Small metal shops keep asking us for a ready-made handling cell: a six-axis arm on a floor plate, a tray for its cable and a wheeled station where an operator loads parts and starts the cycle. I'd like you to design it. We'd build 100 cells a year. Making one should cost under €20,000 without the controller, and tooling has to pay for itself in the first year.

The arm carries 6 kg, with the load's centre up to 100 mm beyond the tool face and 50 mm off its axis. It needs 1.2 m from column centre to wrist centre, 300° of swing, 120°/s on the three big axes and 350°/s on the wrist's three. It should return to a point within ±0.1 mm. The tool face is ISO 9409-1-40-4-M6. Keep the arm under 150 kg and its footprint within 700 x 600 mm. It mustn't drop when power fails. Expect two shifts a day indoors, in oily dust. We already buy the controller: it has six 200 V servo outputs, none rated above 8 A, and a safety chain that cuts them. It stands round a corner, so protect at least 2.5 m of cable run along the floor.

The station may be 1.2 m wide, 0.7 m deep and 1.6 m high, everything included, with the lower edge of the loading opening 650 to 850 mm up. One person must be able to roll it aside. Starting must take both hands, reaching in must stop the arm, and the operator needs a stop control that cuts motor power.

---

## What 6 kg at full stretch asks of each joint

The worst load for the shoulder is the arm held out level. I allow 22 kg for the lower arm, 20 for the elbow, 9 for the forearm and 3 for the wrist, as estimates. With the tool load 200 mm past the wrist centre, J2 holds 9.81 × (22×0.3 + 20×0.6 + 9×1.0 + 3×1.25 + 6×1.42) = 390 N m.

J1 carries no weight about its axis, but it swings about 50 kg m². Its 490 N m gives 9.8 rad/s² before the motor's own inertia, so it reaches 150°/s in about 0.27 s.

| Axis | Holds, N m | Ratio | Gives, rated / peak, N m | Top speed | Motor speed |
|---|---|---|---|---|---|
| J1 | – | 164.6 | 490 / 1,200 | 150°/s | 4,110 rpm |
| J2 | 390 | 164 | 629 / 1,500 | 160°/s | 4,370 rpm |
| J3 | 100 | 149 | 286 / 800 | 170°/s | 4,220 rpm |
| J4 | 13 | 38.7 | 23 / 69 | 400°/s | 2,580 rpm |
| J5 | 13 | 74.5 | 19 / 45 | 400°/s | 4,970 rpm |
| J6 | 3 | 50 | 7 / 23 | 520°/s | 4,330 rpm |

The motors' ratings hold at about 3,000 rpm, so they must be bought with a top speed of at least 5,000 rpm, each with a spring brake and an absolute encoder.

## Where motors, gears and cables go

The shoulder stands 150 mm forward and 450 mm up. The lower arm is 600 long; the wrist centre lies 615 along and 100 above the elbow axis. Reach is 150 + 600 + √(615² + 100²) = 1,373 mm.

| Choice | Taken | Alternative, and why it loses |
|---|---|---|
| J3 drive | On the elbow | At the shoulder with a push link: saves 3.7 kg × 9.81 × 0.6 = 22 N m on J2, but adds a bar and bearings |
| Waist cables | Through a 42 mm pipe on the axis | Round the 143 mm radius column: 340° of swing needs 0.85 m of loose cable |
| J4 gearing | Two spur stages round a hollow spindle | Hollow strain wave unit: less play, but dearer; the cost aim decides |
| J6 drive | Inside the wrist body | Nested shafts through J5: they couple the two axes and add gear play |
| Moving links | Cast aluminium | Iron weighs 2.7 times as much; only 8 kg of aluminium could change before the arm passes 150 kg |
| Station frame | Welded steel tube | Bolted aluminium profile: adjustable, but costs more for a fixed size |

## Joints that also carry the arm

J1 to J3 use bought cycloidal reducers whose output bearings carry the links, so the lower arm needs only one side. J1's motor stands 99 mm off the axis to leave the pipe free and drives a 108-tooth gear on the hollow reducer input. J2 and J3 have their motors in line.

J4's spindle runs in two angular contact bearings and has a 25 mm bore for the wrist wiring. J3 can put at most 800 N m of bending into it. At the front bearing, 45 outside and 25 inside, that is 800,000 / 8,090 mm³ = 99 MPa; at the wheel's circlip groove it is about 115 MPa before the notch effect. The groove's fatigue life, notch included, has to be worked out before release.

J5's motor lies along the forearm. A bought hypoid gearbox turns the drive sideways, and gears of 22, 65 and 82 teeth bring it to the wrist. A crossed roller bearing carries one side and a ball bearing on a hollow trunnion steadies the other. J6 has a sealed strain wave unit.

J1 to J3 end on soft C45 pins, 20 mm across. J2 loads its pin most, as gravity adds 390 N m at its level stop: 1,890 N m / 0.13 m = 14.5 kN at about 24 mm, or 0.35 kN m. The pin's full plastic moment is 20³/6 × 305 MPa = 0.41 kN m. In a crash the pin bends and is pulled out.

## A hundred sets a year

Dies for five links and a cover can't pay back over 100 arms. Sand patterns can, so the castings have drafted sides and are milled at their seats, joint faces and openings. Thick stop lugs fed through thin walls need chills.

| Pieces | Material | Process |
|---|---|---|
| Base | Cast iron | Sand cast, milled |
| Turret, lower arm, elbow, forearm, wrist, rear cover | Aluminium A356 | Sand cast, milled |
| Gearbox and side covers | Aluminium 6061-T6 | Milled |
| Motor adapter | Aluminium 6061-T6 | Turned |
| Gears, countershaft | 16MnCr5 | Turned, hobbed, case-hardened; bores and seats ground |
| Spindle | 42CrMo4 | Turned, hardened, ground |
| Pipe, trunnion, stop pins, tool flange | C45 | Turned |
| Floor plate, panels, brackets, doors, sill strip | S235 or DC01 | Laser cut, bent where needed |
| Station frame, tray feet | S235 tube, two solid bars | Sawn; frame welded |
| Station screen | ABS V0 | Routed |

To save cost, the gear teeth stay as hardened instead of being ground. Their meshes therefore need backlash for run-out, which the accuracy pays for. Motors, reducers, bearings, seals, cable ladder, castors and electrical devices are bought.

## Cables through five moving axes

The controller cable plugs into one socket at the base. In the waist the cables lie loose between ties 425 mm apart on the axis: 170° / 0.425 m = 400° a metre. They continue in conduit past shoulder and elbow; the elbow loop is 780 mm long. The wires for J5 and J6 and an earth bond pass through the J4 spindle and twist 190° / 0.412 m = 461° a metre. The J6 leads coil round the J5 axis, so wrist travel bends them instead of twisting them.

## A station to be started with both hands

The frame is 1,020 wide and 480 deep, with the sill at 737. Two start buttons stand 559 apart, too far for one hand. A light curtain watches the opening, and a steel strip on the sill closes the 59 mm below its field. The stop button and the curtain's relay each open both channels of the controller's safety chain. Mesh closes the sides and roof, and a screen the back.

## Putting it together and opening it again

The waist reducer goes under the turret, then the base and cable pipe. J1's motor, J2's drive and the lower arm follow. The forearm is built on the bench with its wrist and gearbox cover, then slides into the elbow housing; a lock nut sets the spindle bearings. The elbow goes on the arm, then harnesses and covers. For service the forearm comes off with the gearbox cover, because the spindle's screws are reached only after the J4 wheel is pulled.

## Check against the brief

| Target | Verdict |
|---|---|
| 6 kg at the given offsets | Met on rated holding torque; structure at peak torque to be tested |
| Reach 1.2 m | Met: 1,373 mm |
| Swing 300° | Met: 340° |
| 120 and 350°/s | Met by ratio: at least 150 and 400°/s; loaded cycle to be tested |
| ±0.1 mm | Missed when approached from either side: J5's meshes alone give 0.10 / 41 × 100 = 0.24 mm of play. Ground teeth wouldn't cure it: one arcminute of lost motion in J1's reducer, common in cycloidal ones, is 0.43 mm at 1,473 mm. Programs must come to each point from one side, as a robot's repeatability is measured; to be tested |
| ISO tool face | Met: four M6 and a 6 mm dowel hole on a 40 mm circle, 50 mm spigot, 25 mm bore |
| Arm under 150 kg | Not yet shown: 136 kg without the floor plate is an estimate, with under a tenth to spare. The first arm must be weighed, and its iron base lightened if it is over |
| Footprint 700 x 600 | Met: 620 x 540 |
| No drop without power | Brake on every axis; holding to be tested |
| Two shifts, oily dust | To be tested, once the life of gears and bearings is worked out. The base, the junction box and the station's cabinet hold bare circuit boards and need seals |
| Controller outputs | Met at rated load: largest motor takes 8 A; peak current to be tested |
| 2.5 m cable run with corner | Missed: 3.05 m of tray is long enough, and the cable lies below the tops of its side rails, but the tray is open above, so people can tread on the cable. It needs lids that bear a person's weight. How they are fastened has to be worked out, and what holds the tray when a foot pushes it sideways: its M5 screws have 0.8 mm of play each way in holes of 6.6 |
| Station 1.2 x 0.7 x 1.6 m | Met as drawn: about 1.07 x 0.68 x 1.41 m over handle, shelves, castors and beacon; shutter and ballast may add no more than 0.02 m to the depth |
| Opening edge 650–850 mm | Met: 796 mm, at the top of the strip on the sill |
| Arm takes the loaded parts | Missed as laid out: the station's one opening faces the operator and lies more than 1.5 m from the column's centre, while the tool face reaches 1.47 m. The station needs a second opening toward the arm and must stand nearer: its table's middle is 1.76 m from that centre. A dock on the floor must bring it back to the same place after it was rolled aside |
| Rolled by one person | Four castors; to be tested |
| Two-hand start, reach-in stop, stop control | Stop control and two start buttons are provided at the station; timing and stopping distance to be tested. The start isn't yet sure to take both hands: the buttons' contacts lie in series, so with one taped down the other closes the relay alone. It needs a two-hand relay that wants both pressed within 0.5 s. Reaching in is missed. Once the arm works inside, the curtain alone is too near: a hand at 2 m/s covers the 267 mm to the table's middle in 0.13 s, while J1 takes 0.27 s to stop from full speed at rated torque. The front opening needs a shutter that stays locked until the arm stands still. Beside the station people can still walk into the arm's reach, and over its 1.35 m roof they can lean into it: a fence must close off both, with switches on its gate and at the station that open the safety chain |
| 100 a year, €20,000, tooling payback | Not costed; pieces and patterns must be priced before release. Sand patterns, laser-cut sheet, sawn tube and spur gears serve it, but the fence, the tray's lids and the station's shutter, dock and second opening add cost |

Some weak spots remain. With castors right under its legs, the shallow station would tip under about 140 N at its header. They stand 65 mm outside the legs, front and back, which adds 135 × 9.81 × 0.065 / 1.35 = 64 N for a station of about 135 kg. That makes about 200 N, an estimate to be tested. Ballast must add what is missing; it has to be worked out, and weight makes it harder to roll. The curtain's field starts 59 mm above the sill, room enough for a hand, so a fixed strip closes that gap and lifts the opening's edge to 737 + 59 = 796 mm. The safety assessment must still settle the 18 mm between strip and field, and the strip's notch of 24 x 20 mm for the beacon's cable. The conduit loops bend tightly at full travel, and the J6 leads have a fixed tight bend in the trunnion. In waist and spindle the twist is above the 360° a metre that robot cables are commonly rated for, so they need a maker's rating for it or ties further apart. These cables need an endurance test.

The model that follows doesn't yet have the tray's lids, the station's second opening, nearer place, dock, shutter, ballast and two-hand relay, the seals of base, cabinet and junction box, or the fence. I won't release it until they are all in.

design.py (build123d, millimetres) builds the pieces and their assembly, and ends with product, the parts list, where each made piece names the folder of its shop programs. Its other words: bodies: what moves as one, the first standing still; joins: how the copies of a body hold; joints: a tree, each at 0 in the pose drawn; stops: copies that meet at the end of a range; couples: gears, screws, belts and cables; order: each copy with the way it comes from, and how far; show: about six seconds of the product at work; stands: false if it is held, hung or bolted down; mounted: what a wall, door or bench holds; yearly: how many are made in a year; spec: the ratings, loads, sizes and flows of such a product; drives: what moves each axis; tools: tool points with their payload; harnesses: wires and cables with their ends, holds and runs, cut to length; tolerances: datums, sizes and fits that matter, by piece. Part 1 of 5:

FILE: design.py
"""Six-axis 6 kg arm on its floor plate, with cable tray and wheeled operator station."""

import math
from bisect import bisect
from collections import defaultdict
from functools import cache
from itertools import accumulate
from typing import NamedTuple

from build123d import *


class Holes(NamedTuple):
    """Like holes in one face. way: out of the face; at: its level; points: on the two other axes, in the order x, y, z."""
    way: str
    at: float
    points: list
    d: float
    depth: float
    kind: str = "through"  # or blind, reamed, reamed to its floor, tapped, tapped through
    sink: tuple = ()  # counterbore: diameter, depth
    passage: float = 0  # how far the tap's drill goes, where it makes a way for grease or must stop short of one


class Bore(NamedTuple):
    """A stepped bore: (diameter, level of its floor) from the mouth inward. The diameters in seats are fits, and have a lead-in."""
    way: str
    at: float
    centre: tuple
    steps: list
    seats: tuple = ()
    open: bool = True  # its last step breaks through


class Servo(NamedTuple):
    frame: float
    flange: float
    ends: tuple  # of stator, brake and encoder, behind the flange's face
    pilot: float
    pilot_high: float
    circle: float
    screw: float
    shaft: float
    collar: float  # the shaft's shoulder and tip, before the flange's face
    tip: float
    key: float


class Cycloid(NamedTuple):
    outside: float
    flange: float
    spigot: tuple  # diameter, length behind the mounting face
    nose: tuple  # diameter, level before the mounting face
    carrier: tuple
    bore: float
    case_screw: float
    case_points: list
    carrier_screw: float
    carrier_points: list
    dowel: tuple  # its place in the carrier; it has the screws' diameter


class Gear(NamedTuple):
    module: float
    teeth: int
    width: float
    shift: float = 0
    backlash: float = 0.06  # off each tooth


class Panel(NamedTuple):
    """A flat face of a sheet piece. holes: (x, y, d) or outlines; flanges: (point on its edge, heading, angle, Panel), whose y runs outward."""
    corners: list
    holes: list = ()
    flanges: list = ()


class Sheet(NamedTuple):
    t: float  # also the bends' inner radius
    panel: Panel
    taps: tuple = ()


class Tube(NamedTuple):
    axis: str
    length: float
    size: tuple
    wall: float  # 0: solid bar
    holes: tuple = ()
    mitred: bool = False


def polar(radius, angle, centre=(0, 0)):
    return centre[0] + radius * math.cos(math.radians(angle)), centre[1] + radius * math.sin(math.radians(angle))


def angle_of(point):
    return math.degrees(math.atan2(point[1], point[0]))


def circle(d, count, start=0, centre=(0, 0)):
    return [polar(d / 2, start + 360 * k / count, centre) for k in range(count)]


def clusters(d, step):
    return [polar(d / 2, middle + k * step) for middle in (30, 150, 270) for k in (-1, 0, 1)]


def grid(us, vs):
    return [(u, v) for u in us for v in vs]


def rect(u0, u1, v0, v1, r=0):
    return [(u0, v0, r), (u1, v0, r), (u1, v1, r), (u0, v1, r)]


def rounds(points, d):
    return [(*p, d) for p in points]


def tapped(t, points, d):
    return Holes("+Z", t, points, d, t, "tapped through")


def zero_mark(way, at, point):
    """Each axis has one of these holes in both its links; at zero they take the two pins of the setting gauge"""
    return Holes(way, at, [point], 3, 5, "reamed to its floor")


def pan(t, long, wide, high, holes=(), sides=None, lower=None):
    """Four sides folded up, to outer sizes. sides: their holes, and lower: how far they end below the rim, by heading."""
    a, b = long / 2 - 2 * t, wide / 2 - 2 * t
    return Panel(rect(-a, a, -b, b), holes, [(polar(out, way), way, 90, Panel(rect(-half, half, 0, high - 2 * t - (lower or {}).get(way, 0)), (sides or {}).get(way, ())))
                                             for way, out, half in ((0, a, b), (180, a, b), (90, b, a), (270, b, a))])


# ---------------------------------------------------------------- standards
PITCH = {3: 0.5, 4: 0.7, 5: 0.8, 6: 1, 8: 1.25, 10: 1.5, 12: 1.75, 16: 2, 32: 1.5}
CLEAR = {3: 3.4, 4: 4.5, 5: 5.5, 6: 6.6, 8: 9, 10: 11, 12: 13.5, 16: 18}
CAP_HEAD = {3: (5.5, 2.5), 4: (7, 3), 5: (8.5, 4), 6: (10, 5), 8: (13, 6), 10: (16, 8), 12: (18, 10), 16: (24, 14)}  # ISO 4762: head, key
BUTTON_HEAD = {3: (5.7, 2), 4: (7.6, 2.5), 5: (9.5, 3), 6: (10.5, 4), 8: (14, 5)}  # ISO 7380
KEYWAY = {3: 1.4, 4: 1.8, 5: 2.3, 6: 2.8}  # DIN 6885: depth in the hub
LEAD_IN = 0.5
PLAY = 0.04  # off a pilot
NIP = 0.1  # a clamped bearing ring stands so far out of its seat
FLOAT = 0.3  # end play of a sliding bearing ring
DOWEL_POSITION = 0.015  # the zone in which each hole of a pair of round dowels lies
DRAFT = 1.5
SLOPE = math.tan(math.radians(DRAFT))
GROOVE_DEEP, GROOVE_WIDE = 1.6, 2.7  # for O-rings of 2 cord
SEAL_WIDE, SEAL_CONE, SEAL_LEAD = 8, 5, {50: 46.4, 52: 48.3}  # DIN 3760: a lip is led onto its shaft by a cone of 22 degrees, from these diameters
EARTH_WASHER, EARTH_STACK = 0.6, 1.4  # a toothed washer, alone and with a ring terminal on it
CLINCH_HOLE = 4.2  # for self-clinching nuts and standoffs M3


def pressed(d):
    """A shaft for a hole of d: 0.2% over, 0.04 at most."""
    return d + round(min(0.002 * d, 0.04), 2)


def journal(d):
    """A shaft for a bearing's inner ring, k5."""
    return d + (0.01 if d > 18 else 0.005)


def sliding(d):
    """A shaft on which an inner ring must slide, g6."""
    return d - 0.02


def housed(d):
    """A seat for an outer ring that is pressed in, N7."""
    return d - (0.025 if d > 50 else 0.015)


def gauged(d):
    """A pilot's seat H7 that is too large for the boring head: it is circled with the end mill, gauged and circled again."""
    return d + 0.01


# ---------------------------------------------------------------- axes
J2_FORWARD, J2_HEIGHT, LOWER_ARM, J4_OFFSET, FOREARM, FLANGE_FACE = 150, 450, 600, 100, 615, 100
POSE = {"J1": 0, "J2": -51, "J3": -61, "J4": 0, "J5": -80, "J6": 0}  # from upright lower arm, square forearm and straight wrist
LIMITS = {"J1": (-170, 170), "J2": (-90, 160), "J3": (-75, 165), "J4": (-190, 190), "J5": (-140, 140), "J6": (-360, 360)}
SPEED = {"J1": 150, "J2": 160, "J3": 170, "J4": 400, "J5": 400, "J6": 520}
J2_AXIS, J3_ON_ARM, J3_AXIS, J5_AXIS = (J2_FORWARD, J2_HEIGHT), (0, LOWER_ARM), (0, -J4_OFFSET), (FOREARM, 0)
# A stop pin holds its drive's peak torque. In a crash at speed its head bends before the thicker shank's seat gives, and it is pulled and renewed.
STOP_PIN, STOP_DEEP, STOP_D, STOP_HIGH, OVERRUN = 25, 35, 20, 30, 1.5


def stop_lead(radius):
    """Degrees from a stop pin's middle to the face of its lug, at the axis's limit."""
    return math.degrees(math.asin(STOP_D / 2 / radius)) + OVERRUN


# ---------------------------------------------------------------- drives
BIG = Servo(130, 12, (85, 120, 152), 110, 4, 145, 8, 16, 30, 47.5, 5)  # J2
TALL = BIG._replace(ends=(120, 155, 187))  # J1
MIDDLE = Servo(90, 10, (80, 106, 132), 80, 3, 100, 6, 14, 22, 40, 5)  # J3
SMALL = Servo(60, 7, (68, 96, 118), 50, 2.5, 70, 5, 9, 15, 25, 3)  # J4
TINY = Servo(40, 5, (52, 76, 96), 30, 2.5, 46, 3, 8, 5, 20, 3)  # J5, J6
J1_REDUCER = Cycloid(236, 38, (180, 4), (184, 65), (150, 70), 62, 10, circle(212, 10, 1), 10, clusters(120, 24), polar(60, 330))
J2_REDUCER = Cycloid(208, 22, (160, 14), (166, 47), (140, 52), 31, 8, circle(190, 12, 0), 10, clusters(108, 21), polar(54, 330))
J3_REDUCER = Cycloid(160, 22, (100, 4), (126, 44), (110, 49), 27, 6, circle(144, 12, 15), 8, clusters(84, 22), polar(42, 330))
DOWEL_DEEP = 10  # in a carrier, and as far in its link
UNIT_RATIO = {"J1": 36.57, "J2": 164, "J3": 149, "J5": 20, "J6": 50}
J1_PINION, CENTRE_GEAR = Gear(1.5, 24, 18), Gear(1.5, 108, 14)
# The wrist's meshes have 0.08 and 0.07 of backlash on J4 and 0.05 on J5: room for 0.05 of run-out a wheel and a housing 20 K colder.
# Their bores are ground true to the teeth, but the teeth stay as hardened; that leaves 0.13 of play at the flange on J4 and 0.24 on J5
J4_PINION, COUNTER_WHEEL = Gear(1, 20, 10, 0, 0.04), Gear(1, 90, 10, 0, 0.04)
COUNTER_PINION, J4_WHEEL = Gear(1, 15, 17, 0.3, 0.035), Gear(1, 129, 12, -0.3, 0.035)
J5_PINION, IDLER, J5_WHEEL = (Gear(1, count, width, 0, 0.025) for count, width in ((22, 11), (65, 9), (82, 10)))


def apart(a, b):
    return a.module * (a.teeth + b.teeth) / 2


# ---------------------------------------------------------------- floor plate and base: X forward, Y to the lower arm's side, Z from the mounting face
FLOOR = 3  # the plate's anchors go 80 into the concrete and the tray's 40; they are drawn this far
PLATE_T, PLATE_X, PLATE_HALF = 20, (-335, 285), 270
FOOT_HALF, FOOT_T, FOOT_BOLT = 155, 22, 135
BARREL_R, BASE_TOP, BASE_WALL, DECK = 143, 215, 10, 165
PANEL_X, PANEL_T = -205, 4
ANCHORS = Holes("+Z", 0, grid((PLATE_X[0] + 35, PLATE_X[1] - 35), (35 - PLATE_HALF, PLATE_HALF - 35)), CLEAR[12], PLATE_T)
PLATE_TAPS = Holes("+Z", 0, grid((-FOOT_BOLT, FOOT_BOLT), (-FOOT_BOLT, FOOT_BOLT)), 16, PLATE_T, "tapped through")
FOOT_HOLES = Holes("+Z", FOOT_T, PLATE_TAPS.points, CLEAR[16], FOOT_T, sink=(28, 3))
PLATE_DOWELS = Holes("+Z", 0, [(100, FOOT_BOLT), (-100, -FOOT_BOLT)], 12, 12, "reamed to its floor")
FOOT_DOWEL = Holes("-Z", 0, PLATE_DOWELS.points[:1], PLATE_DOWELS.d, 13, "reamed")
# The second dowel stands in a slot that points at the first, so it only clocks the base
SLOT_TRAVEL = 1  # each way
FOOT_SLOT = rounds(circle(2 * SLOT_TRAVEL, 2, angle_of(FOOT_DOWEL.points[0]), PLATE_DOWELS.points[1]), (PLATE_DOWELS.d + PLAY) / 2)
RELIEF_R, RELIEF_HIGH = 10, 4  # the foot's edges stand clear of the plate between its corners
FOOT_RELIEFS = [[polar(72 * side, angle + 90, polar(FOOT_HALF + 2, angle)) for side in (-1, 1)] for angle in (-90, 0, 90)]
TABLE_LOW, TABLE_TOP, TABLE_R = 255, 320, 123
CARRIER_SEAT = TABLE_LOW - J1_REDUCER.carrier[1]
PIPE_D, PIPE_BORE, PIPE_SEAT, PIPE_TOP, PIPE_FLANGE, PIPE_LEAD_IN = 50, 42, 52, 318, 6, 1
BASE_BORE = Bore("+Z", BASE_TOP, (0, 0), [(190, CARRIER_SEAT + 3), (gauged(150), CARRIER_SEAT), (70, CARRIER_SEAT - 4.5), (PIPE_SEAT, DECK)], (gauged(150), PIPE_SEAT))
DECK_HOLES = Holes("+Z", CARRIER_SEAT, [(x, -y) for x, y in J1_REDUCER.carrier_points], CLEAR[10], CARRIER_SEAT - DECK)
DECK_DOWEL = Holes("+Z", CARRIER_SEAT, [(J1_REDUCER.dowel[0], -J1_REDUCER.dowel[1])], J1_REDUCER.carrier_screw, DOWEL_DEEP + 1, "reamed")
PIPE_TAPS = Holes("-Z", DECK, circle(70, 4, 45), 5, 11.5, "tapped", passage=12.5)  # blind, under the floor of the grease room
PANEL_TAPS = Holes("-X", PANEL_X, grid((-79, 79), (30, 90, 150)), 5, 10, "tapped")
LIFTING_TAPS = Holes("+Y", 148, [(-30, 85), (-30, 155)], 12, 15, "tapped")
DRAIN_TAP = Holes("+X", 142, [(0, 198)], 10, 12, "tapped", passage=48)  # empties the open well round the reducer of what runs into it
J1_OUTLET = Holes("-Y", -140, [(0, CARRIER_SEAT - 8)], 12, 15, "tapped", passage=108)  # old grease leaves from under the carrier's bore
SIDE_TAP = Holes("+Y", 138, [(45, 50)], 8, 15, "tapped through")
EARTH_TAP = Holes("-X", -172, [(-57, 35)], 5, 11, "tapped")
BASE_MARK = zero_mark("+X", 146, (0, 174))
STOP_R, STOP_BOSS = 136, 24  # circle of the waist's stop, and radius of the stops' bosses
J1_LUG_X, J1_LUG_HALF, J1_LUG_TOP, PLINTH_HALF, PLINTH_Z = (-162, -122), 12, 235, 22, (150, 221)

# ---------------------------------------------------------------- turret
J1_MOTOR_ANGLE = 233
J1_MOTOR = polar(apart(J1_PINION, CENTRE_GEAR), J1_MOTOR_ANGLE)
SHOULDER_R, J2_CASE_Y, J2_MOTOR_Y = 114, 55, 27
# rows: z, x behind, x in front, y0, y1, fullness, parting
NECK_ROWS = [(270, 46, 216, -82, 48, 6, 0), (305, 46, 222, -86, 50, 7, 0), (340, 48, 227, -70, 51, 7, 0), (385, 50, 243, -44, 51, 7, 0), (450, 46, 259, -19, 50, 7, 0)]
CENTRE_GEAR_Z, J1_BEARING_Z, J1_SEAL_Z = 274, 292, 305
WAIST_BORE = Bore("-Z", TABLE_LOW, (0, 0), [(gauged(180), 260), (170, J1_BEARING_Z), (78, J1_BEARING_Z + 10 + FLOAT), (72, J1_SEAL_Z + SEAL_WIDE), (56, TABLE_TOP)], (gauged(180), 78, 72))
J1_MOTOR_BORE = Bore("+Z", TABLE_TOP, J1_MOTOR, [(gauged(BIG.pilot), TABLE_TOP - 5), (44, 265)], (gauged(BIG.pilot),), False)
J2_CASE_BORE = Bore("+Y", J2_CASE_Y, J2_AXIS, [(gauged(160), 40), (gauged(BIG.pilot), J2_MOTOR_Y)], (gauged(160), gauged(BIG.pilot)))
J2_MOTOR_BORE = Bore("-Y", J2_MOTOR_Y - 4, J2_AXIS, [(172, J2_MOTOR_Y)], (), False)
J1_CASE_TAPS = Holes("-Z", TABLE_LOW, [(x, -y) for x, y in J1_REDUCER.case_points], 10, 21, "tapped")
J1_MOTOR_TAPS = Holes("+Z", TABLE_TOP, circle(BIG.circle, 4, J1_MOTOR_ANGLE + 45, J1_MOTOR), 8, 16, "tapped")
J2_CASE_TAPS = Holes("+Y", J2_CASE_Y, [(J2_FORWARD + x, J2_HEIGHT + z) for x, z in J2_REDUCER.case_points], 8, 20, "tapped")
J2_MOTOR_TAPS = Holes("+Y", 40, circle(BIG.circle, 4, 45, J2_AXIS), 8, 40 - J2_MOTOR_Y, "tapped through")
J1_GREASE_TAP = Holes("+Z", TABLE_TOP, [(-62, 45)], 10, TABLE_TOP - J1_BEARING_Z, "tapped through")
J1_STOP_HOLE = Holes("-Z", TABLE_LOW, [(STOP_R, 0)], STOP_PIN, STOP_DEEP, "reamed")
J2_STOP_R, J2_LUG = 130, (60, 126)  # the angles of the lug's two faces on the lower arm
J2_STOP_ANGLES = (J2_LUG[0] - LIMITS["J2"][1] - stop_lead(J2_STOP_R), J2_LUG[1] - LIMITS["J2"][0] + stop_lead(J2_STOP_R))
J2_STOP_HOLES = Holes("+Y", J2_CASE_Y - 1, [polar(J2_STOP_R, angle, J2_AXIS) for angle in J2_STOP_ANGLES], STOP_PIN, STOP_DEEP, "reamed")
J2_OUTLET = Holes("-X", J2_FORWARD - 112, [(34, J2_HEIGHT + 25)], 8, 12, "tapped", passage=66)  # from between motor and reducer
TURRET_MARKS = [zero_mark("+X", STOP_R + STOP_BOSS, (0, 264)), zero_mark("-X", J2_FORWARD + 1 - SHOULDER_R, (45, J2_HEIGHT))]
# The harness is tied on the J1 axis below and above the pipe. Between the ties its cables lie loose and greased, and twist 400 degrees a metre at most.
# Under each tie a wrap of rubber tape keeps them off the steel; it isn't drawn
AXIS_TIE, WAIST_TIE, BRANCH_TIE = 65, 490, (-66, 0, 22)
WAIST_BRACKET_TAPS = Holes("+Z", TABLE_TOP, [(-12, 58), (10, 58)], 6, 13, "tapped")
WAIST_POST_TAP = Holes("+Z", TABLE_TOP, [(-92, 42)], 5, 8, "tapped")
LOOP_BRACKET_TAPS = Holes("+Z", TABLE_TOP, [(-52, 88), (-28, 88)], 6, 13, "tapped")

# ---------------------------------------------------------------- lower arm: Z from J2 to J3
# rows: z, y inside, y outside, x behind, x in front, fullness, parting
ARM_ROWS = [(15, 92, 156, -86, 86, 6, 0), (95, 90, 161, -76, 78, 7, 0), (165, 88, 171, -62, 62, 8, 0), (240, 93, 174, -56, 55, 8, 0),
            (320, 110, 174, -54, 54, 8, 0), (410, 125, 174, -56, 72, 8, 0), (490, 136, 182, -64, 90, 8, 0), (590, 143, 194, -74, 75, 6, 0)]
ARM_LUG = [(55, 96, 140, -20, 70, 6, 0), (100, 93, 146, -24, 82, 7, 0), (122, 72, 146, -28, 84, 8, 0), (146, 71, 144, -28, 83, 8, 0), (172, 95, 138, -20, 50, 6, 0)]
ARM_ROOM = [(104, 100, 152, -62, 64, 5, 0), (170, 98, 161, -51, 51, 5, 0), (240, 103, 164, -46, 45, 5, 0), (320, 119, 164, -44, 44, 5, 0),
            (410, 134, 164, -46, 61, 5, 0), (505, 145, 172, -55, 77, 5, 0)]
HUB_R, HUB_Y, HEAD_R, HEAD_Y, ARM_PAD_Y = 100, (87, 165), 94, (137, 202), 179
J3_CASE_Y = 105
J2_OUT_Y, J3_OUT_Y = J2_CASE_Y + J2_REDUCER.carrier[1], J3_CASE_Y + J3_REDUCER.carrier[1]
ARM_SEATS = [Bore("-Y", HUB_Y[0], (0, 0), [(172, J2_OUT_Y - 3), (gauged(140), J2_OUT_Y)], (gauged(140),), False),
             Bore("-Y", HEAD_Y[0], J3_ON_ARM, [(132, J3_OUT_Y - 3), (gauged(110), J3_OUT_Y)], (gauged(110),), False)]
ARM_RECESSES = [Bore("+Y", HUB_Y[1], (0, 0), [(140, 140)], (), False), Bore("+Y", HEAD_Y[1], J3_ON_ARM, [(116, 180)], (), False)]
HUB_HOLES = Holes("+Y", 140, [(x, -z) for x, z in J2_REDUCER.carrier_points], CLEAR[10], 140 - J2_OUT_Y)
HEAD_HOLES = Holes("+Y", 180, [(x, LOWER_ARM - z) for x, z in J3_REDUCER.carrier_points], CLEAR[8], 180 - J3_OUT_Y)
ARM_DOWELS = [Holes("-Y", y, [(r.dowel[0], z - r.dowel[1])], r.carrier_screw, DOWEL_DEEP + 1, "reamed") for r, y, z in ((J2_REDUCER, J2_OUT_Y, 0), (J3_REDUCER, J3_OUT_Y, LOWER_ARM))]
ARM_MARKS = [zero_mark("-X", -HUB_R, (103, 0)), zero_mark("-X", -HEAD_R, (155, LOWER_ARM))]
LUG_BORE = Bore("-Y", 70, (0, 0), [(J2_REDUCER.outside + 4, HUB_Y[0])], (), False)
LUG_FACES = [[(*polar(side * wide, angle + 90, polar(r, angle)), 7) for r, wide in ((98, 0), (152, 0), (152, 30), (98, 30))] for angle, side in zip(J2_LUG, (-1, 1))]  # what is milled away before them
J3_STOP_R, J3_STOP_ANGLE = 98, 80  # on the elbow
J3_LUG = (J3_STOP_ANGLE + LIMITS["J3"][1] + stop_lead(J3_STOP_R), J3_STOP_ANGLE + LIMITS["J3"][0] - stop_lead(J3_STOP_R) + 360)
J3_LUG_R, J3_LUG_Y = (88, 105), (108, 152)
GREASE_TAPS = [Holes("+Y", 140, [(0, 0)], 10, HUB_HOLES.depth, "tapped through"), Holes("+Y", 180, [J3_ON_ARM], 10, HEAD_HOLES.depth, "tapped through")]
CONDUIT, CLAMP_SPAN, CLAMP_HALF, CLAMP_LONG = 22, 36, 16, 24
ARM_CLAMPS, ARM_WINDOW = (240, 425), (280, 385)
ARM_CLAMP_TAPS = Holes("+Y", ARM_PAD_Y, grid((-CLAMP_SPAN / 2, CLAMP_SPAN / 2), ARM_CLAMPS), 6, 19, "tapped through")

# ---------------------------------------------------------------- elbow: X along the J4 line, from above J3
SPLIT_X, FACE_X, GEARBOX_BACK, ELBOW_REAR, ELBOW_TOP, COVER_REAR = 70, 98, 48, -60, 86, -160
RING_R, RING_Y, J3_MOTOR_Y, J4_MOTOR_X = 84, (72, 92), 72, 27
RING_WEB = [(-58, -60), (66, -60), (48, 22, 20), (-12, 22, 30), (-58, -20, 10)]  # the ring goes on up the housing's side
SADDLE = [(16, -44), (16, -47), (RING_Y[0] + 1, -104), (RING_Y[0] + 1, -30)]  # braces the ring's inner face against the housing's floor
REAR_WALL, COVER_RIM = 6, 9
COUNTER_ANGLE, J4_MOTOR_ANGLE = 190, 95
COUNTER = polar(apart(COUNTER_PINION, J4_WHEEL), COUNTER_ANGLE)
J4_MOTOR = polar(apart(J4_PINION, COUNTER_WHEEL), J4_MOTOR_ANGLE, COUNTER)
GEARBOX = [(84, -34, 20), (84, 42, 20), (42, 82, 20), (-28, 82, 30), (-98, 62, 20), (-134, 28, 20), (-134, -42, 20), (-100, -76, 25), (-40, -82, 60), (40, -82, 20)]
ELBOW_BODY = [(79, -28, 10), (79, 40, 14), (40, ELBOW_TOP - 3, 14), (-122, ELBOW_TOP - 3, 14), (-122, -50, 14), (56, -50, 10)]
ELBOW_ROOM = [(70, -14, 8), (70, 36, 8), (36, 73.5, 8), (-113, 73.5, 8), (-113, -41, 8), (44, -41, 8)]
REAR_COVER = [(98, 8, 14), (98, 42, 14), (60, 84, 14), (-122, 84, 14), (-122, -54, 14), (-66, -126, 20), (70, -126, 20), (70, -38, 12)]
FIRST_STAGE_X, SECOND_STAGE_X, REAR_BEARING_X, FRONT_BEARING_X = 41, 54, -16, 73  # floors of the gear rooms, bearings' rear faces
GEAR_ROOMS = [Bore("+X", SPLIT_X, (0, 0), [(136, SECOND_STAGE_X), (54, 20)]), Bore("+X", SPLIT_X, COUNTER, [(97, FIRST_STAGE_X), (22, FIRST_STAGE_X - 6), (17, FIRST_STAGE_X - 8)], (22,), False),
              Bore("+X", SPLIT_X, J4_MOTOR, [(28, J4_MOTOR_X)])]
REAR_BEARING_BORE = Bore("-X", REAR_BEARING_X, (0, 0), [(housed(62), REAR_BEARING_X + 12), (54, 20)], (housed(62),))
J4_MOTOR_BORE = Bore("-X", J4_MOTOR_X, J4_MOTOR, [(SMALL.pilot, J4_MOTOR_X + 3)], (SMALL.pilot,), False)
RING_BORE = Bore("+Y", RING_Y[1], J3_AXIS, [(gauged(120), RING_Y[0] - 3)], (gauged(120),), False)
RING_TAPS = Holes("+Y", RING_Y[1], [(x, z - J4_OFFSET) for x, z in J3_REDUCER.case_points], 6, 12, "tapped")
GEARBOX_TAPS = Holes("+X", SPLIT_X, [(76, -28), (75, 35), (36, 73), (-25, 74), (-70, 62), (-124, 22), (-125, -38), (-95, -68), (-36, -73), (35, -73)], 5, 11, "tapped")
GEARBOX_DOWELS = Holes("+X", SPLIT_X, [(76, 5), (-104, 42)], 5, 8, "reamed")
J4_MOTOR_TAPS = Holes("-X", J4_MOTOR_X, circle(SMALL.circle, 4, 45, J4_MOTOR), SMALL.screw, 8.5, "tapped")
REAR_TAPS = Holes("-X", ELBOW_REAR, [(67, -4), (51, 56), (-110, -20), (-76, -92)], 5, 13, "tapped")
BOX_TAPS = Holes("+Z", ELBOW_TOP, grid((-42, 12), (-30, 22)), 5, 15, "tapped through")
BOX_PORT = Holes("+Z", ELBOW_TOP, [(-25, -4)], 16, 15)
TIE_BAR_TAP = Holes("-X", ELBOW_REAR, [(-44, -37)], 5, 12, "tapped")
ELBOW_EARTH_TAPS = Holes("-X", ELBOW_REAR, [(48, -49), (32, -49)], 5, 10, "tapped")
J3_STOP_HOLE = Holes("+Y", RING_Y[1], [polar(J3_STOP_R, J3_STOP_ANGLE, J3_AXIS)], STOP_PIN, STOP_DEEP, "reamed")
J3_PLUGS = [(21, 18), (15, 0)]  # power and encoder: diameter, height above the axis; they pass the rear wall in grommets
PLUG_WAYS = [Bore("-X", ELBOW_REAR, (J3_MOTOR_Y - sum(MIDDLE.ends[k:k + 2]) / 2, high - J4_OFFSET), [(d + 5, ELBOW_REAR + REAR_WALL)]) for k, (d, high) in enumerate(J3_PLUGS)]
ELBOW_MARK, COVER_MARK = zero_mark("-X", -RING_R, (sum(RING_Y) / 2, -J4_OFFSET)), zero_mark("-Z", GEARBOX[-1][1], (SPLIT_X + 10, 0))
REAR_HOLES = Holes("+X", ELBOW_REAR, REAR_TAPS.points, CLEAR[5], 10)
REAR_SINKS = Holes("-X", COVER_REAR - 2, REAR_TAPS.points, CLEAR[5], 0, sink=(10, 92))
GLAND_TAP = Holes("-X", COVER_REAR, [(30, -84)], 32, 12, "tapped through")
GLAND_SEAT = Bore("-X", REAR_SINKS.at, GLAND_TAP.points[0], [(46, COVER_REAR)], (), False)
COVER_BORE = Bore("+X", FACE_X, (0, 0), [(housed(68), FRONT_BEARING_X), (60, SPLIT_X)], (housed(68),))
COUNTER_BORE = Bore("-X", SPLIT_X, COUNTER, [(housed(22), SPLIT_X + 6 + FLOAT), (17, SPLIT_X + 8)], (housed(22),), False)
COVER_HOLES = Holes("+X", FACE_X, GEARBOX_TAPS.points, CLEAR[5], FACE_X - SPLIT_X, sink=(9.5, 3))
COVER_DOWELS = Holes("-X", SPLIT_X, GEARBOX_DOWELS.points, 5, 9, "reamed")
J4_GREASE_TAP = Holes("+X", FACE_X, [(-100, -25)], 10, 16, "tapped", (16, 4), FACE_X - SPLIT_X)
J4_INLET = Holes("+X", FACE_X, [(51, 39)], 8, 10, "tapped", passage=FACE_X - SPLIT_X)
SEAL_RING_TAPS = Holes("+X", FACE_X, circle(102, 6, 30), 4, 10, "tapped")
BOX_X, BOX_Y, BOX_HIGH = (-80, 80), (-102, 50), 88

# ---------------------------------------------------------------- forearm and wrist
ROOT_X, SPINDLE_FACE, ROOT_WALL_X, THROAT_X, FORK_HALF = FACE_X + 3, FACE_X + 15, FACE_X + 33, 533, 34
GEAR_SIDE, CABLE_SIDE, GEAR_FLOOR, CABLE_FLOOR, SIDE_COVER_T = -68, 59, -46, 43, 6
# rows: x, y0, y1, z0, z1, fullness, parting
FOREARM_ROWS = [(90, -43, 43, -43, 43, 2, 0), (210, -41, 41, -41, 41, 2, 0), (300, -45, 48, -41, 41, 2.8, 0), (390, -52, 54, -43, 43, 4, 0), (470, -61, 54, -45, 45, 4.5, 0), (505, -62, 54, -42, 42, 4.5, 0), (540, -56, 50, -19, 19, 4.5, 0)]
FOREARM_ROOM = [(ROOT_WALL_X, -35, 35, -35, 35, 2, 0), (210, -34, 34, -34, 34, 2, 0), (300, -35, 39, -34, 34, 2.6, 0), (390, -39, 41, -35, 35, 3.5, 0), (430, -38, 41, -36, 36, 4, 0), (455, -31, 41, -36, 36, 4, 0), (490, -31, 41, -35, 35, 4, 0), (523, -31, 41, -23, 23, 4, 0)]
IDLER_ANGLE = 176  # the idler stands off the line of pinion and wheel; it is slid toward it until both meshes just run free at their tightest
IDLER_AXIS = polar(apart(IDLER, J5_WHEEL), IDLER_ANGLE, J5_AXIS)
PINION_ANGLE = 180 + math.degrees(math.asin(IDLER_AXIS[1] / apart(J5_PINION, IDLER)))
J5_PINION_X = polar(apart(J5_PINION, IDLER), PINION_ANGLE, IDLER_AXIS)[0]
J5_MOTOR_X = J5_PINION_X - 40
GEAR_CHEEK = [(J5_PINION_X, 0, 41), (FOREARM, 0, 54)]
GEAR_CAVITY = [(J5_PINION_X, 0, 31), (FOREARM, 0, 44)]
CABLE_CHEEK = [(335, 0, 37), (FOREARM, 0, 37)]
CABLE_WAY = [(335, 0, 27), (FOREARM, 0, 27)]
MOTOR_WINDOW = rect(325, 522, -25, 25, 11)
ROOT_BORE = Bore("-X", ROOT_X, (0, 0), [(76, SPINDLE_FACE), (40, ROOT_WALL_X + 8)], (76,))
ROOT_TAPS = Holes("-X", SPINDLE_FACE, circle(63, 8), 5, 11, "tapped")
J5_BORE = Bore("-Y", GEAR_FLOOR, J5_AXIS, [(55, GEAR_FLOOR + 10 - NIP), (48, -FORK_HALF)], (55,))
TRUNNION_BORE = Bore("+Y", CABLE_FLOOR, J5_AXIS, [(32, CABLE_FLOOR - 7 - FLOAT), (28, FORK_HALF)], (32,))
HYPOID_BORE = Bore("-Y", GEAR_FLOOR, (J5_PINION_X, 0), [(24, -FORK_HALF)], (24,))
IDLER_BORE = Bore("-Y", GEAR_SIDE, IDLER_AXIS, [(70, GEAR_FLOOR)], (), False)
STUB_POINTS = circle(40, 6, 30)
IDLER_TAPS = Holes("-Y", GEAR_FLOOR, [(IDLER_AXIS[0] + x, IDLER_AXIS[1] + z) for x, z in STUB_POINTS], 5, 8.7, "tapped")
HYPOID_HOLES = Holes("-Y", GEAR_FLOOR, circle(40, 4, 45, (J5_PINION_X, 0)), CLEAR[4], 12)
RETAINER_TAPS = Holes("-Y", GEAR_FLOOR, circle(66, 6, 30, J5_AXIS), 3, 7, "tapped")
GEAR_COVER_TAPS = Holes("-Y", GEAR_SIDE, [*(polar(49, a, J5_AXIS) for a in (-90, -30, 30, 90)), *(polar(36, a, (J5_PINION_X, 0)) for a in (110, 180, 250))], 4, 9, "tapped")
CABLE_COVER_TAPS = Holes("+Y", CABLE_SIDE, grid((345, 475, 605), (-32, 32)), 4, 9, "tapped")
TIE_POST_TAP = Holes("+Y", -FORK_HALF, [(340, -8)], 5, 8, "tapped")
CLIP_TAP, WRIST_CLIP = Holes("+Y", CABLE_FLOOR, [(556, 10)], 3, 9, "tapped through"), 5.5
FOREARM_EARTH_TAPS = Holes("+Y", CABLE_FLOOR, grid((529,), (-18, -4)), 5, 10, "tapped")
FOREARM_MARKS = [zero_mark("-Z", -43, (SPINDLE_FACE + 8, 0)), zero_mark("-Z", -CABLE_CHEEK[1][2], (FOREARM, 41))]
FORK_GAP = rect(THROAT_X, FOREARM + 80, -FORK_HALF, FORK_HALF, 10)
WRIST_HALF, WRIST_BACK, WRIST_FACE, J6_MOTOR_X, J6_OUT_X = 32, -69, 38, 35, 86
WRIST_SIDE = [(WRIST_BACK, -36, 6), (12, -36, 20), (32, -43, 10), (WRIST_FACE, -43), (WRIST_FACE, 43), (32, 43, 10), (12, 36, 20), (WRIST_BACK, 36, 6)]
J6_BORE = Bore("+X", WRIST_FACE, (0, 0), [(58, J6_MOTOR_X - 0.5)], (58,), False)
WRIST_PORT = Bore("+Y", WRIST_HALF, (0, 0), [(18, 20)], (18,))
WRIST_PILOT = Bore("-Y", -WRIST_HALF, (0, 0), [(30, 2 - WRIST_HALF)], (30,), False)
WRIST_TAPS = Holes("-Y", 2 - WRIST_HALF, circle(20, 2, 60) + circle(20, 2, 120), 4, 10, "tapped through")
WRIST_DOWELS = Holes("-Y", 2 - WRIST_HALF, circle(20, 2), 5, 10, "reamed")
J6_TAPS = Holes("+X", WRIST_FACE, grid((-24, 24), (-33, 33)), 4, 11, "tapped")
TOOL_TAPS = Holes("+Z", FLANGE_FACE, circle(40, 4, 45), 6, 8, "tapped")  # ISO 9409-1-40-4-M6
TOOL_DOWEL = Holes("+Z", FLANGE_FACE, [(20, 0)], 6, 7, "reamed")
TOOL_HOLES = Holes("+Z", FLANGE_FACE - 9, circle(17, 6), CLEAR[3], 5)
FLANGE_DOWELS = Holes("-Z", J6_OUT_X, circle(34, 2, 90), 4, 5, "reamed to its floor")  # carry J6's torque
WRIST_MARK, FLANGE_MARK = zero_mark("-Z", WRIST_SIDE[0][1], (0, 26)), zero_mark("-Y", -32, (0, FLANGE_FACE - 8.5))

# ---------------------------------------------------------------- sheet pieces of the arm
SOCKET_AT, BATTERY_AT, PANEL_EARTHS = (-40, 90), (34, 90), grid((-9,), (146, 34))  # on the connector panel
SOCKET_POINTS, SOCKET_CUT_OUT, SOCKET_LONG, HOOD_LONG = grid((-16, 16), (-65, 65)), (35, 112), 140, 120  # heavy-duty connector, size 24B
BATTERY_POINTS = grid((0,), (-43, 43))
ENCODER_BOARD, SIGNAL_BOARD, STATION_BOARD = (60, 126), (40, 70), (170, 80)


def board_holes(size, at=(0, 0)):
    return grid(*((middle - side / 2 + 5, middle + side / 2 - 5) for side, middle in zip(size, at)))


def shifted(points, by):
    return [(u + by[0], v + by[1]) for u, v in points]


CONNECTOR_PANEL = Sheet(PANEL_T, Panel(rect(-88, 88, 12, 168, 6), [*rounds(PANEL_TAPS.points, CLEAR[5]), (BATTERY_AT[0] - 32, BATTERY_AT[1], 8),
                                                                   rect(*(middle + side * size / 2 for middle, size in zip(SOCKET_AT, SOCKET_CUT_OUT) for side in (-1, 1)), 2)]),
                        (tapped(PANEL_T, shifted(SOCKET_POINTS, SOCKET_AT) + shifted(BATTERY_POINTS, BATTERY_AT), 4), tapped(PANEL_T, board_holes(ENCODER_BOARD, BATTERY_AT), 3), tapped(PANEL_T, PANEL_EARTHS, 5)))
BASE_TONGUE = Panel([(-12, 0), (12, 0), (12, 59, 8), (12 - BRANCH_TIE[0], 59, 3), (12 - BRANCH_TIE[0], 79, 3), (-12, 79, 6)])  # hangs beside the J1 axis and takes two ties
BASE_BRACKET = Sheet(3, Panel([(-33, 17, 3), (-18, 17, 2), (-18, 32), (18, 32), (18, 17, 2), (33, 17, 3), (33, 44, 6), (-33, 44, 6)], rounds(PIPE_TAPS.points[:2], CLEAR[5]),
                              [((0, 32), 270, -75, Panel([(-15, 0), (15, 0), (12, 64), (-12, 64)], (), [((0, 64), 90, -15, BASE_TONGUE)]))]))
WAIST_BRACKET = Sheet(3, Panel([(-22, 30), (20, 30), (20, 68, 3), (-22, 68, 3)], rounds(WAIST_BRACKET_TAPS.points, CLEAR[6]),
                               [((0, 30), 270, 85, Panel([(-20, 0), (22, 0), (10, WAIST_TIE - TABLE_TOP + 4, 3), (-10, WAIST_TIE - TABLE_TOP + 4, 3)]))]))
LOOP_X, LOOP_Y, LOOP_Z, LOOP_TILT, LOOP_T = -40, 168, 284, 40, 6  # the conduit's clamp on the turret
LOOP_DROP, LOOP_REACH = TABLE_TOP - LOOP_T - LOOP_Z, LOOP_Y - CLAMP_HALF - 2 * LOOP_T - LOOP_BRACKET_TAPS.points[0][1]
CLAMP_POINTS = [(-CLAMP_SPAN / 2, 0), (CLAMP_SPAN / 2, 0)]
LOOP_BRACKET = Sheet(LOOP_T, Panel([(-22, -30, 4), (22, -30, 4), (22, LOOP_DROP), (-22, LOOP_DROP)], (),
                              [((0, LOOP_DROP), 90, -90, Panel([(-22, 0), (22, 0), (22, LOOP_REACH + 12, 4), (-22, LOOP_REACH + 12, 4)], rounds(grid((-12, 12), (LOOP_REACH,)), CLEAR[6])))]),
                     (tapped(LOOP_T, circle(CLAMP_SPAN, 2, 90 - LOOP_TILT), 6),))
ARM_COVER = Sheet(2, Panel(rect(-30, 30, 212, 462), rounds(ARM_CLAMP_TAPS.points, CLEAR[6]),
                           [((30 * side, 337), 90 - 90 * side, -90, Panel([(-125, 0), (125, 0), (125, 12), (102, 27, 6), (-102, 27, 6), (-125, 12)])) for side in (1, -1)]))
TIE_BAR = Sheet(2, Panel([(-53, -45, 4), (-35, -45, 4), (-22, -19, 6), (6, -19, 3), (6, -8), (-32, -8, 8), (-53, -32, 4)], rounds(TIE_BAR_TAP.points, CLEAR[5]),
                         [((0, -8), 90, -90, Panel(rect(-6, 6, 0, 23), (), [((0, 23), 90, -90, Panel([(-6, 0), (6, 0), (6, 12), (24, 12, 3), (24, 32, 3), (-27, 32, 3), (-27, 12, 3), (-6, 12)]))]))]))  # its tab carries the wrist's plugs
SEAL_RING = Sheet(2, Panel(rect(-58, 58, -58, 58, 58), [(0, 0, 58), *rounds(SEAL_RING_TAPS.points, CLEAR[4])]))
RETAINER = Sheet(3, Panel(rect(-39, 39, -39, 39, 39), [(0, 0, 49), *rounds(shifted(RETAINER_TAPS.points, (-FOREARM, 0)), CLEAR[3])]))
BOX_AT, BOX_SIZE, BOX_T = (sum(BOX_X) / 2, sum(BOX_Y) / 2), (BOX_X[1] - BOX_X[0], BOX_Y[1] - BOX_Y[0]), 1.5
TOOL_SOCKETS = [(-58, 30), (-32, 30), (-45, 53)]  # across the box's front, above its floor
# The lid's play a side and its screw holes leave room for bends and powder. It rests in its bends on the box's two sides;
# its rear flange is screwed flat to the rear wall, which ends below that bend
LID_PLAY, LID_HOLE, BOX_REAR_DROP = 0.6, 4, 2
LID_SEAT = BOX_T - math.sqrt(BOX_T ** 2 - (BOX_T - LID_PLAY) ** 2)
SIGNAL_BOARD_AT, LID_SCREW_Z, LID_TOP, LID_OVER = (-28, -37), BOX_HIGH - 8, BOX_HIGH + BOX_T + LID_SEAT, BOX_T + LID_PLAY
FROM_BOX, SIGNAL_POSTS, LID_SCREWS = (-BOX_AT[0], -BOX_AT[1]), board_holes(SIGNAL_BOARD[::-1], SIGNAL_BOARD_AT), grid((-45, 45), (LID_SCREW_Z,))
JUNCTION_BOX = Sheet(BOX_T, pan(BOX_T, *BOX_SIZE, BOX_HIGH, rounds(shifted(BOX_TAPS.points, FROM_BOX), CLEAR[5]) + rounds(shifted(BOX_PORT.points, FROM_BOX), 20) + rounds(SIGNAL_POSTS, CLINCH_HOLE),
                                {0: [(-y, z - 2 * BOX_T, 16.2) for y, z in TOOL_SOCKETS], 180: rounds(shifted(LID_SCREWS, (0, -2 * BOX_T)), CLINCH_HOLE)}, {180: BOX_REAR_DROP}))
BOX_LID = Sheet(BOX_T, pan(BOX_T, BOX_SIZE[0] + 2 * LID_OVER, BOX_SIZE[1] + 2 * LID_OVER, 16, (), {180: [(y, LID_TOP - z - 2 * BOX_T, LID_HOLE) for y, z in LID_SCREWS]}))

# ---------------------------------------------------------------- cable tray
WALL = 5  # of the tubes that are tapped M5
TRAY_HALF, TRAY_LOW, TRAY_HIGH, TRAY_WEB, TRAY_LIP, RUNG_T = 85, 40, 112, 2.5, 14, 8
TRAY_START, TRAY_SHORT, TRAY_R, TRAY_LONG, RUNG_STEP = (-40, 400, FLOOR), 1170, 230, 1440, 180
TRAY_FOOT = Tube("X", 220, (TRAY_LOW, TRAY_LOW), WALL, (Holes("+Z", TRAY_LOW / 2, grid((-65, 65), (0,)), 5, WALL, "tapped through"),
                                                        *(Holes("+Z", TRAY_LOW / 2, grid((-98, 98), (0,)), d, deep) for d, deep in ((CLEAR[6], TRAY_LOW), (12, WALL)))))
SPLICE_POINTS = grid((-22, 22), (-14, 14))
SPLICE_PLATE = Sheet(5, Panel(rect(-38, 38, -26, 26, 3)), (tapped(5, SPLICE_POINTS, 5),))
BEND_TAIL = 40

# ---------------------------------------------------------------- station: X to the right, Y from the frame's front to the rear
HALF, DEPTH, SILL, RAIL, LEG, LEG_X = 510, 480, 737, 40, 90, 445
CASTOR_HIGH, CASTOR_WHEEL, CASTOR_TRAIL, CASTOR_POINTS = 100, 75, 30, grid((-30.75, 30.75), (-25.75, 25.75))
CASTOR_OUT = 65  # the castors stand so far before and behind the legs, against tipping
FLOOR_Z, LINTEL_Z, APRON_Z, SKIRT_Z, FRONT_T = 205, 592, 600, 175, 5
DOOR_HIGH, DOOR_WIDE, DOOR_Z, HINGE_X, HINGE_Z, HINGE_T = 383, 374, (FLOOR_Z + LINTEL_Z) / 2, 378, (-112, 112), 4
HINGE_POINTS, HANDLE_POINTS, HANDLE_X, CATCH_X = grid((12,), (-12, 12)), grid((0,), (-50, 50)), 16, 60
STILE_SCREWS = grid((390,), [DOOR_Z + side * z for side in (-1, 1) for z in (76, 142, 178)])
GUSSET_SCREWS = [(497, 195), (497, 610), (497, 632), (390, 610), (412, 610), (492, 717)]
APRON_UPPER, APRON_LOWER = grid((-398, -270, 160, 362), (SILL - RAIL / 2,)), grid((-270, 160), (628,))
APRON_PORTS = grid((-335, 290), (654,))
BUTTON_X, BUTTON_Y, BUTTON_Z, BUTTON_BOX = (-335, 224, 303), -52, 690, (78, 80, 49, 18)
SHELF_X, SHELF_HALF = (BUTTON_X[0], (BUTTON_X[1] + BUTTON_X[2]) / 2), (46, 85.5)
SHELF_SCREWS = [(x + side * (half - 14), 715) for x, half in zip(SHELF_X, SHELF_HALF) for side in (-1, 1)]
SENSOR_X, SENSOR_Y, TABLE_SCREWS_X, TABLE_Y, TABLE_PORT = -402, 34, (-228, 228), DEPTH / 2 + 1, (-410, 135)
STRIP_HALF, STRIP_Y, STRIP_HIGH, STRIP_SCREWS = 357, 14, 59, (-330, -110, 110, 330)  # the strip on the sill reaches up to the curtain's field
CAGE, CAGE_FRONT, CAGE_TOP, ROOF_Z, NOTCH_Y, NOTCH_Z, MID_RAIL_Z = 25, 30, 1350, 1330, 190, 1262, 932
CAGE_X, CAGE_BOLTS_Y = HALF - CAGE / 2, (-140, 140)
POST_Z, POST_HALF, POST_WIDE, POST_FRONT, POST_SCREWS, CURTAIN_SCREWS = 1025, 280, 76, -60, (-240, -130, -30, 30, 130, 240), (-200, 200)
CURTAIN_X, CURTAIN_Y, CURTAIN_Z, CURTAIN_SIDE = 445, -26, (770, 1344), 30  # its beams pass behind the buttons and before the sign
HEADER_SCREWS, CAP_SCREWS, SCREEN_SCREWS, BEACON_AT = (-330, 0, 330), (432, 462), (-450, 0, 450), (462.5, 71)
SCREEN_POINTS = grid(SCREEN_SCREWS, (SILL + CAGE / 2, NOTCH_Z + CAGE / 2))
PANEL_AT, PANEL_Y, PANEL_POINTS = (0, 430), 453, grid((-230, 230), (-130, 130))  # electrical panel
RAIL_AT, STATION_BOARD_AT, INLET_AT, PANEL_CLIPS, EARTH_AT = (-130, -20), (110, -20), [(-300, 260), (300, 260)], grid((45, 165), (110,)), (-200, -100)
BOND_AT, FRAME_EARTH = (-20, -130), (130, 250)  # studs of the lead that earths the frame, on the panel and on the back


def side_taps(way, at, points, d=5, wall=WALL):
    return Holes(way, at, points, d, wall, "tapped through")


LEG_TUBE = Tube("Z", SILL - RAIL - CASTOR_HIGH - 8, (LEG, LEG), 3)
LONG_RAIL = Tube("X", 2 * LEG_X - LEG, (RAIL, RAIL), 3)
SHORT_RAIL = Tube("Y", DEPTH - 2 * LEG, (RAIL, RAIL), 3)
LINTEL = Tube("X", LONG_RAIL.length, (RAIL, 50), WALL, (side_taps("-Y", -20, shifted(APRON_LOWER, (0, -LINTEL_Z - 25))),
                                                        side_taps("-Z", -25, grid([side * CATCH_X + x for side in (-1, 1) for x in (-17.5, 17.5)], (0,)), 3),
                                                        side_taps("+Z", 25, [(x + 12, 12) for x, _ in APRON_PORTS], 3)))
FRONT_RAIL = Tube("X", 2 * HALF, (RAIL, RAIL), WALL, (side_taps("-Y", -20, shifted(APRON_UPPER + SHELF_SCREWS, (0, 20 - SILL))), side_taps("+Z", 20, grid((SENSOR_X + 10, SENSOR_X + 26), (-6,))), side_taps("+Z", 20, grid(STRIP_SCREWS, (STRIP_Y - RAIL / 2,)))), True)
REAR_RAIL = Tube("X", 2 * HALF, (RAIL, RAIL), WALL, (side_taps("+Y", 20, grid(TABLE_SCREWS_X, (3,))),), True)
SIDE_RAIL = Tube("X", DEPTH, (RAIL, RAIL), WALL, (side_taps("+Z", 20, grid(CAGE_BOLTS_Y, ((CAGE - RAIL) / 2,))),), True)
JAMB = Tube("Z", LINTEL_Z - FLOOR_Z, (20, 20), 0, (Holes("-Y", -10, shifted(STILE_SCREWS, (-390, -DOOR_Z)), 5, 10, "tapped"),))
CAGE_SIDE = DEPTH - CAGE_FRONT - 2 * CAGE
FRONT_UPRIGHT = Tube("Z", CAGE_TOP - SILL, (CAGE, CAGE), WALL, (side_taps("+X", CAGE / 2, [(0, POST_Z + z - (CAGE_TOP + SILL) / 2) for z in POST_SCREWS]),))
REAR_UPRIGHT = Tube("Z", ROOF_Z - SILL, (CAGE, CAGE), 2)
CAGE_SILL = Tube("Y", CAGE_SIDE, (CAGE, CAGE), 2, tuple(Holes("+Z", CAGE / 2, [(0, y - CAGE_FRONT / 2) for y in CAGE_BOLTS_Y], d, deep) for d, deep in ((CLEAR[5], CAGE), (12, 2))))
CAGE_BAR = Tube("Y", CAGE_SIDE, (CAGE, CAGE), 2)
CAGE_EAVE = Tube("Y", DEPTH - NOTCH_Y - CAGE, (CAGE, CAGE), 2)
NOTCH_POST = Tube("Z", ROOF_Z - NOTCH_Z, (CAGE, CAGE), 2)

NOTCH_BAR = Tube("Y", NOTCH_Y - CAGE_FRONT - 2 * CAGE, (CAGE, CAGE), 2)
CROSS_BAR = Tube("X", 2 * (HALF - CAGE), (CAGE, CAGE), 2)
SCREEN_BAR = CROSS_BAR._replace(wall=WALL, holes=(side_taps("-Y", -CAGE / 2, grid(SCREEN_SCREWS, (0,))),))
HEADER_BAR = CROSS_BAR._replace(wall=WALL, holes=(side_taps("+Z", CAGE / 2, grid([*HEADER_SCREWS, *(side * x for side in (-1, 1) for x in CAP_SCREWS)], (0,))),))

CASTOR_PLATE = Sheet(8, Panel(rect(-LEG / 2, LEG / 2, -CASTOR_OUT - 38, LEG / 2, 4), [(0, 0, 10)]), (tapped(8, shifted(CASTOR_POINTS, (0, -CASTOR_OUT)), 6),))
CABINET_FLOOR = Sheet(1.5, Panel([(-398, 22), (398, 22), (398, 92), (488, 92), (488, 388), (398, 388), (398, 478), (-398, 478), (-398, 388), (-488, 388), (-488, 92), (-398, 92)]))
CABINET_SIDE = Sheet(1.5, Panel(rect(30, DEPTH - 30, SKIRT_Z, SILL - RAIL - 2, 3)))
CABINET_BACK = Sheet(1.5, Panel(rect(-460, 460, SKIRT_Z, SILL - 20, 3), rounds([*shifted(PANEL_POINTS, PANEL_AT), (-FRAME_EARTH[0], FRAME_EARTH[1])], CLEAR[5]) + rounds(INLET_AT, 20)))
ELECTRICAL_PANEL = Sheet(5, Panel(rect(-250, 250, -150, 150, 4)), (tapped(5, [*PANEL_POINTS, EARTH_AT, BOND_AT, *shifted(grid((-75, 75), (0,)), RAIL_AT)], 5), tapped(5, PANEL_CLIPS + board_holes(STATION_BOARD, STATION_BOARD_AT), 3)))
STILE = Sheet(FRONT_T, Panel(rect(HINGE_X + 2, HALF, SKIRT_Z, APRON_Z - 0.5, 2), rounds(STILE_SCREWS, CLEAR[5])),
              (tapped(FRONT_T, GUSSET_SCREWS[:1], 5), tapped(FRONT_T, [p for z in HINGE_Z for p in shifted(HINGE_POINTS, (HINGE_X, DOOR_Z + z))], 4)))
APRON = Sheet(FRONT_T, Panel(rect(-HALF, HALF, APRON_Z, SILL - 4, 2), rounds(APRON_UPPER + APRON_LOWER + SHELF_SCREWS, CLEAR[6]) + rounds(APRON_PORTS, 20)),
              (tapped(FRONT_T, [(side * x, z) for side in (-1, 1) for x, z in GUSSET_SCREWS[1:]], 5),))
GUSSET = Sheet(1.5, Panel([(488, SKIRT_Z, 3), (HALF + 4, SKIRT_Z, 3), (HALF + 4, SILL - 4, 3), (466, SILL - 4, 3), (378, 618, 6), (378, 601, 6), (420, 558, 6)], rounds(GUSSET_SCREWS, CLEAR[5])))
SCREEN = Sheet(3, Panel(rect(CAGE + 1 - HALF, HALF - CAGE - 1, SILL + 2, NOTCH_Z + 36, 3), rounds(SCREEN_POINTS, CLEAR[6])))
DOOR_MIDDLE = HINGE_X - 2 - DOOR_WIDE / 2
DOOR_T, DOOR_HOLES = 1.5, rounds([(HINGE_X - DOOR_MIDDLE - x, z + y) for z in HINGE_Z for x, y in HINGE_POINTS], CLEAR[4]) + rounds(shifted(HANDLE_POINTS, (HANDLE_X - DOOR_MIDDLE, 0)), CLEAR[5])
HASP_X, HASP_Z = (14, 25), (104, 117)  # small holes above the handles: two in the left door, four in the right
LEFT_DOOR, RIGHT_DOOR = (Sheet(DOOR_T, pan(DOOR_T, DOOR_WIDE, DOOR_HIGH, 14, DOOR_HOLES + [(x - DOOR_MIDDLE, up * z, 3) for x, z in grid(xs, HASP_Z)])) for xs, up in ((HASP_X[:1], 1), (HASP_X, -1)))
TABLE = Sheet(3, pan(3, 2 * (HALF - RAIL) - 2, DEPTH - 2 * RAIL - 2, RAIL - 2, rounds([(TABLE_PORT[0], TABLE_PORT[1] - TABLE_Y)], 20), {90: rounds(grid(TABLE_SCREWS_X, (17,)), CLEAR[6])}))
POST = Sheet(2, Panel([(-POST_WIDE, -POST_HALF, 6), (-4, -POST_HALF), (-4, POST_HALF), (-POST_WIDE, POST_HALF, 6)], (), [
    ((-4, 0), 0, 90, Panel([(-POST_HALF, 0), (POST_HALF, 0), (POST_HALF, 110, 5), (-POST_HALF, 110, 5)],
                           rounds(grid(POST_SCREWS, (CAGE_FRONT + CAGE / 2 - POST_FRONT - 4,)) + grid(CURTAIN_SCREWS, (CURTAIN_Y - POST_FRONT - 4,)), CLEAR[5])))]))
HEADER_Y, SIGN_HALF, SIGN_Z, SIGN_WING = CAGE_FRONT - 1, 134, (1243, 1333), 42
HEADER = Sheet(2, Panel([(-418, -24), (-167, -62), (167, -62), (418, -24), (418, 0), (-418, 0)], (),
                        [((0, 0), 90, -90, Panel([(-418, 0), (418, 0), (418, 24, 3), (-418, 24, 3)], rounds(grid(HEADER_SCREWS, (CAGE_FRONT + CAGE / 2 - HEADER_Y - 2,)), CLEAR[5])))]))
SIGN = Sheet(2, Panel(rect(-SIGN_HALF, SIGN_HALF, *SIGN_Z), (), [
    ((SIGN_HALF, SIGN_Z[1]), 0, -45, Panel([(0, 0), (90, 0), (90, 7), (46, SIGN_WING), (-15, SIGN_WING), (0, 7)])),
    ((-SIGN_HALF, SIGN_Z[1]), 180, -45, Panel([(-90, 0), (0, 0), (0, 7), (15, SIGN_WING), (-46, SIGN_WING), (-90, 7)])),
    ((0, SIGN_Z[1]), 90, -65, Panel([(-SIGN_HALF, 0), (SIGN_HALF, 0), (SIGN_HALF, 7), (SIGN_HALF + 24, 32), (-SIGN_HALF - 24, 32), (-SIGN_HALF, 7)]))]))
SIGN_Y = HEADER_Y - 2 - (2 + (SIGN_WING - 2) * math.sqrt(0.5))


def corner_cap(side):
    skirt = [(-45, 0), (NOTCH_Y, 0), (NOTCH_Y, 58, 3), (58, 58, 3), (58, 40), (25, 16, 20), (-45, 10, 3)]
    holes = rounds(grid([side * x for x in CAP_SCREWS], (CAGE_FRONT + CAGE / 2,)), CLEAR[5]) + rounds([BEACON_AT] * (side > 0), 16.2)
    return Sheet(2, Panel(rect(side * 420, side * (HALF - 1), -45, NOTCH_Y), holes, [((side * (HALF - 1), 0), 90 - 90 * side, -90, Panel([(-side * c[0], *c[1:]) for c in skirt]))]))


def shelf(half):
    return Sheet(3, Panel(rect(-half, half, -93, -FRONT_T - 6), rounds(grid((20 - half, half - 20), (BUTTON_Y,)), CLEAR[4]) + rounds(grid((-13.5, 13.5) * (half > 50), (BUTTON_Y,)), CLEAR[4]), [
        ((0, -93), 270, -90, Panel([(-half, 0), (half, 0), (half, 11, 2), (-half, 11, 2)])),
        ((0, -FRONT_T - 6), 90, 90, Panel([(-half, 0), (half, 0), (half, 40, 6), (-half, 40, 6)], rounds(grid((14 - half, half - 14), (22,)), CLEAR[6])))]))


LEFT_CAP, RIGHT_CAP, SINGLE_SHELF, DOUBLE_SHELF = corner_cap(-1), corner_cap(1), shelf(SHELF_HALF[0]), shelf(SHELF_HALF[1])
# Its upright leaf runs on behind the curtain's ends; a notch lets the beacon's cable through
SILL_STRIP = Sheet(2, Panel([(-STRIP_HALF, -4), (STRIP_HALF, -4), (STRIP_HALF, 24, 3), (-STRIP_HALF, 24, 3)], rounds(grid(STRIP_SCREWS, (STRIP_Y,)), CLEAR[5]), [
    ((0, -4), 270, 90, Panel([(-STRIP_HALF, 0), (STRIP_HALF, 0), (STRIP_HALF, 3), (HALF - 5, 3), (HALF - 5, STRIP_HIGH - 4), (5 - HALF, STRIP_HIGH - 4), (5 - HALF, 3),
                              (-STRIP_HALF - 24, 3), (-STRIP_HALF - 24, 16, 4), (-STRIP_HALF, 16, 4)]))]))
SENSOR_SCREWS = (70, 110)
SENSOR_BRACKET = Sheet(2, Panel([(2, 4), (35, 4), (35, 22), (8, 138, 2), (4, 138), (4, 16), (2, 16)], (), [
    ((0, 4), 270, 90, Panel([(-35, 0), (-2, 0), (-2, 26, 3), (-35, 26, 3)], rounds(grid((-26, -10), (16,)), CLEAR[5]))),
    ((4, 0), 180, -90, Panel([(24, 0), (138, 0), (138, 26, 3), (24, 26, 3)], rounds(grid(SENSOR_SCREWS, (14,)), CLEAR[4])))]))

BASE = Pos(0, 0, FLOOR + PLATE_T) * Rot(0, 0, -90)
TURRET = BASE * Rot(0, 0, POSE["J1"])
ARM = TURRET * Pos(J2_FORWARD, 0, J2_HEIGHT) * Rot(0, POSE["J2"], 0)
ELBOW = ARM * Pos(0, 0, LOWER_ARM) * Rot(0, -POSE["J3"], 0) * Pos(0, 0, J4_OFFSET)
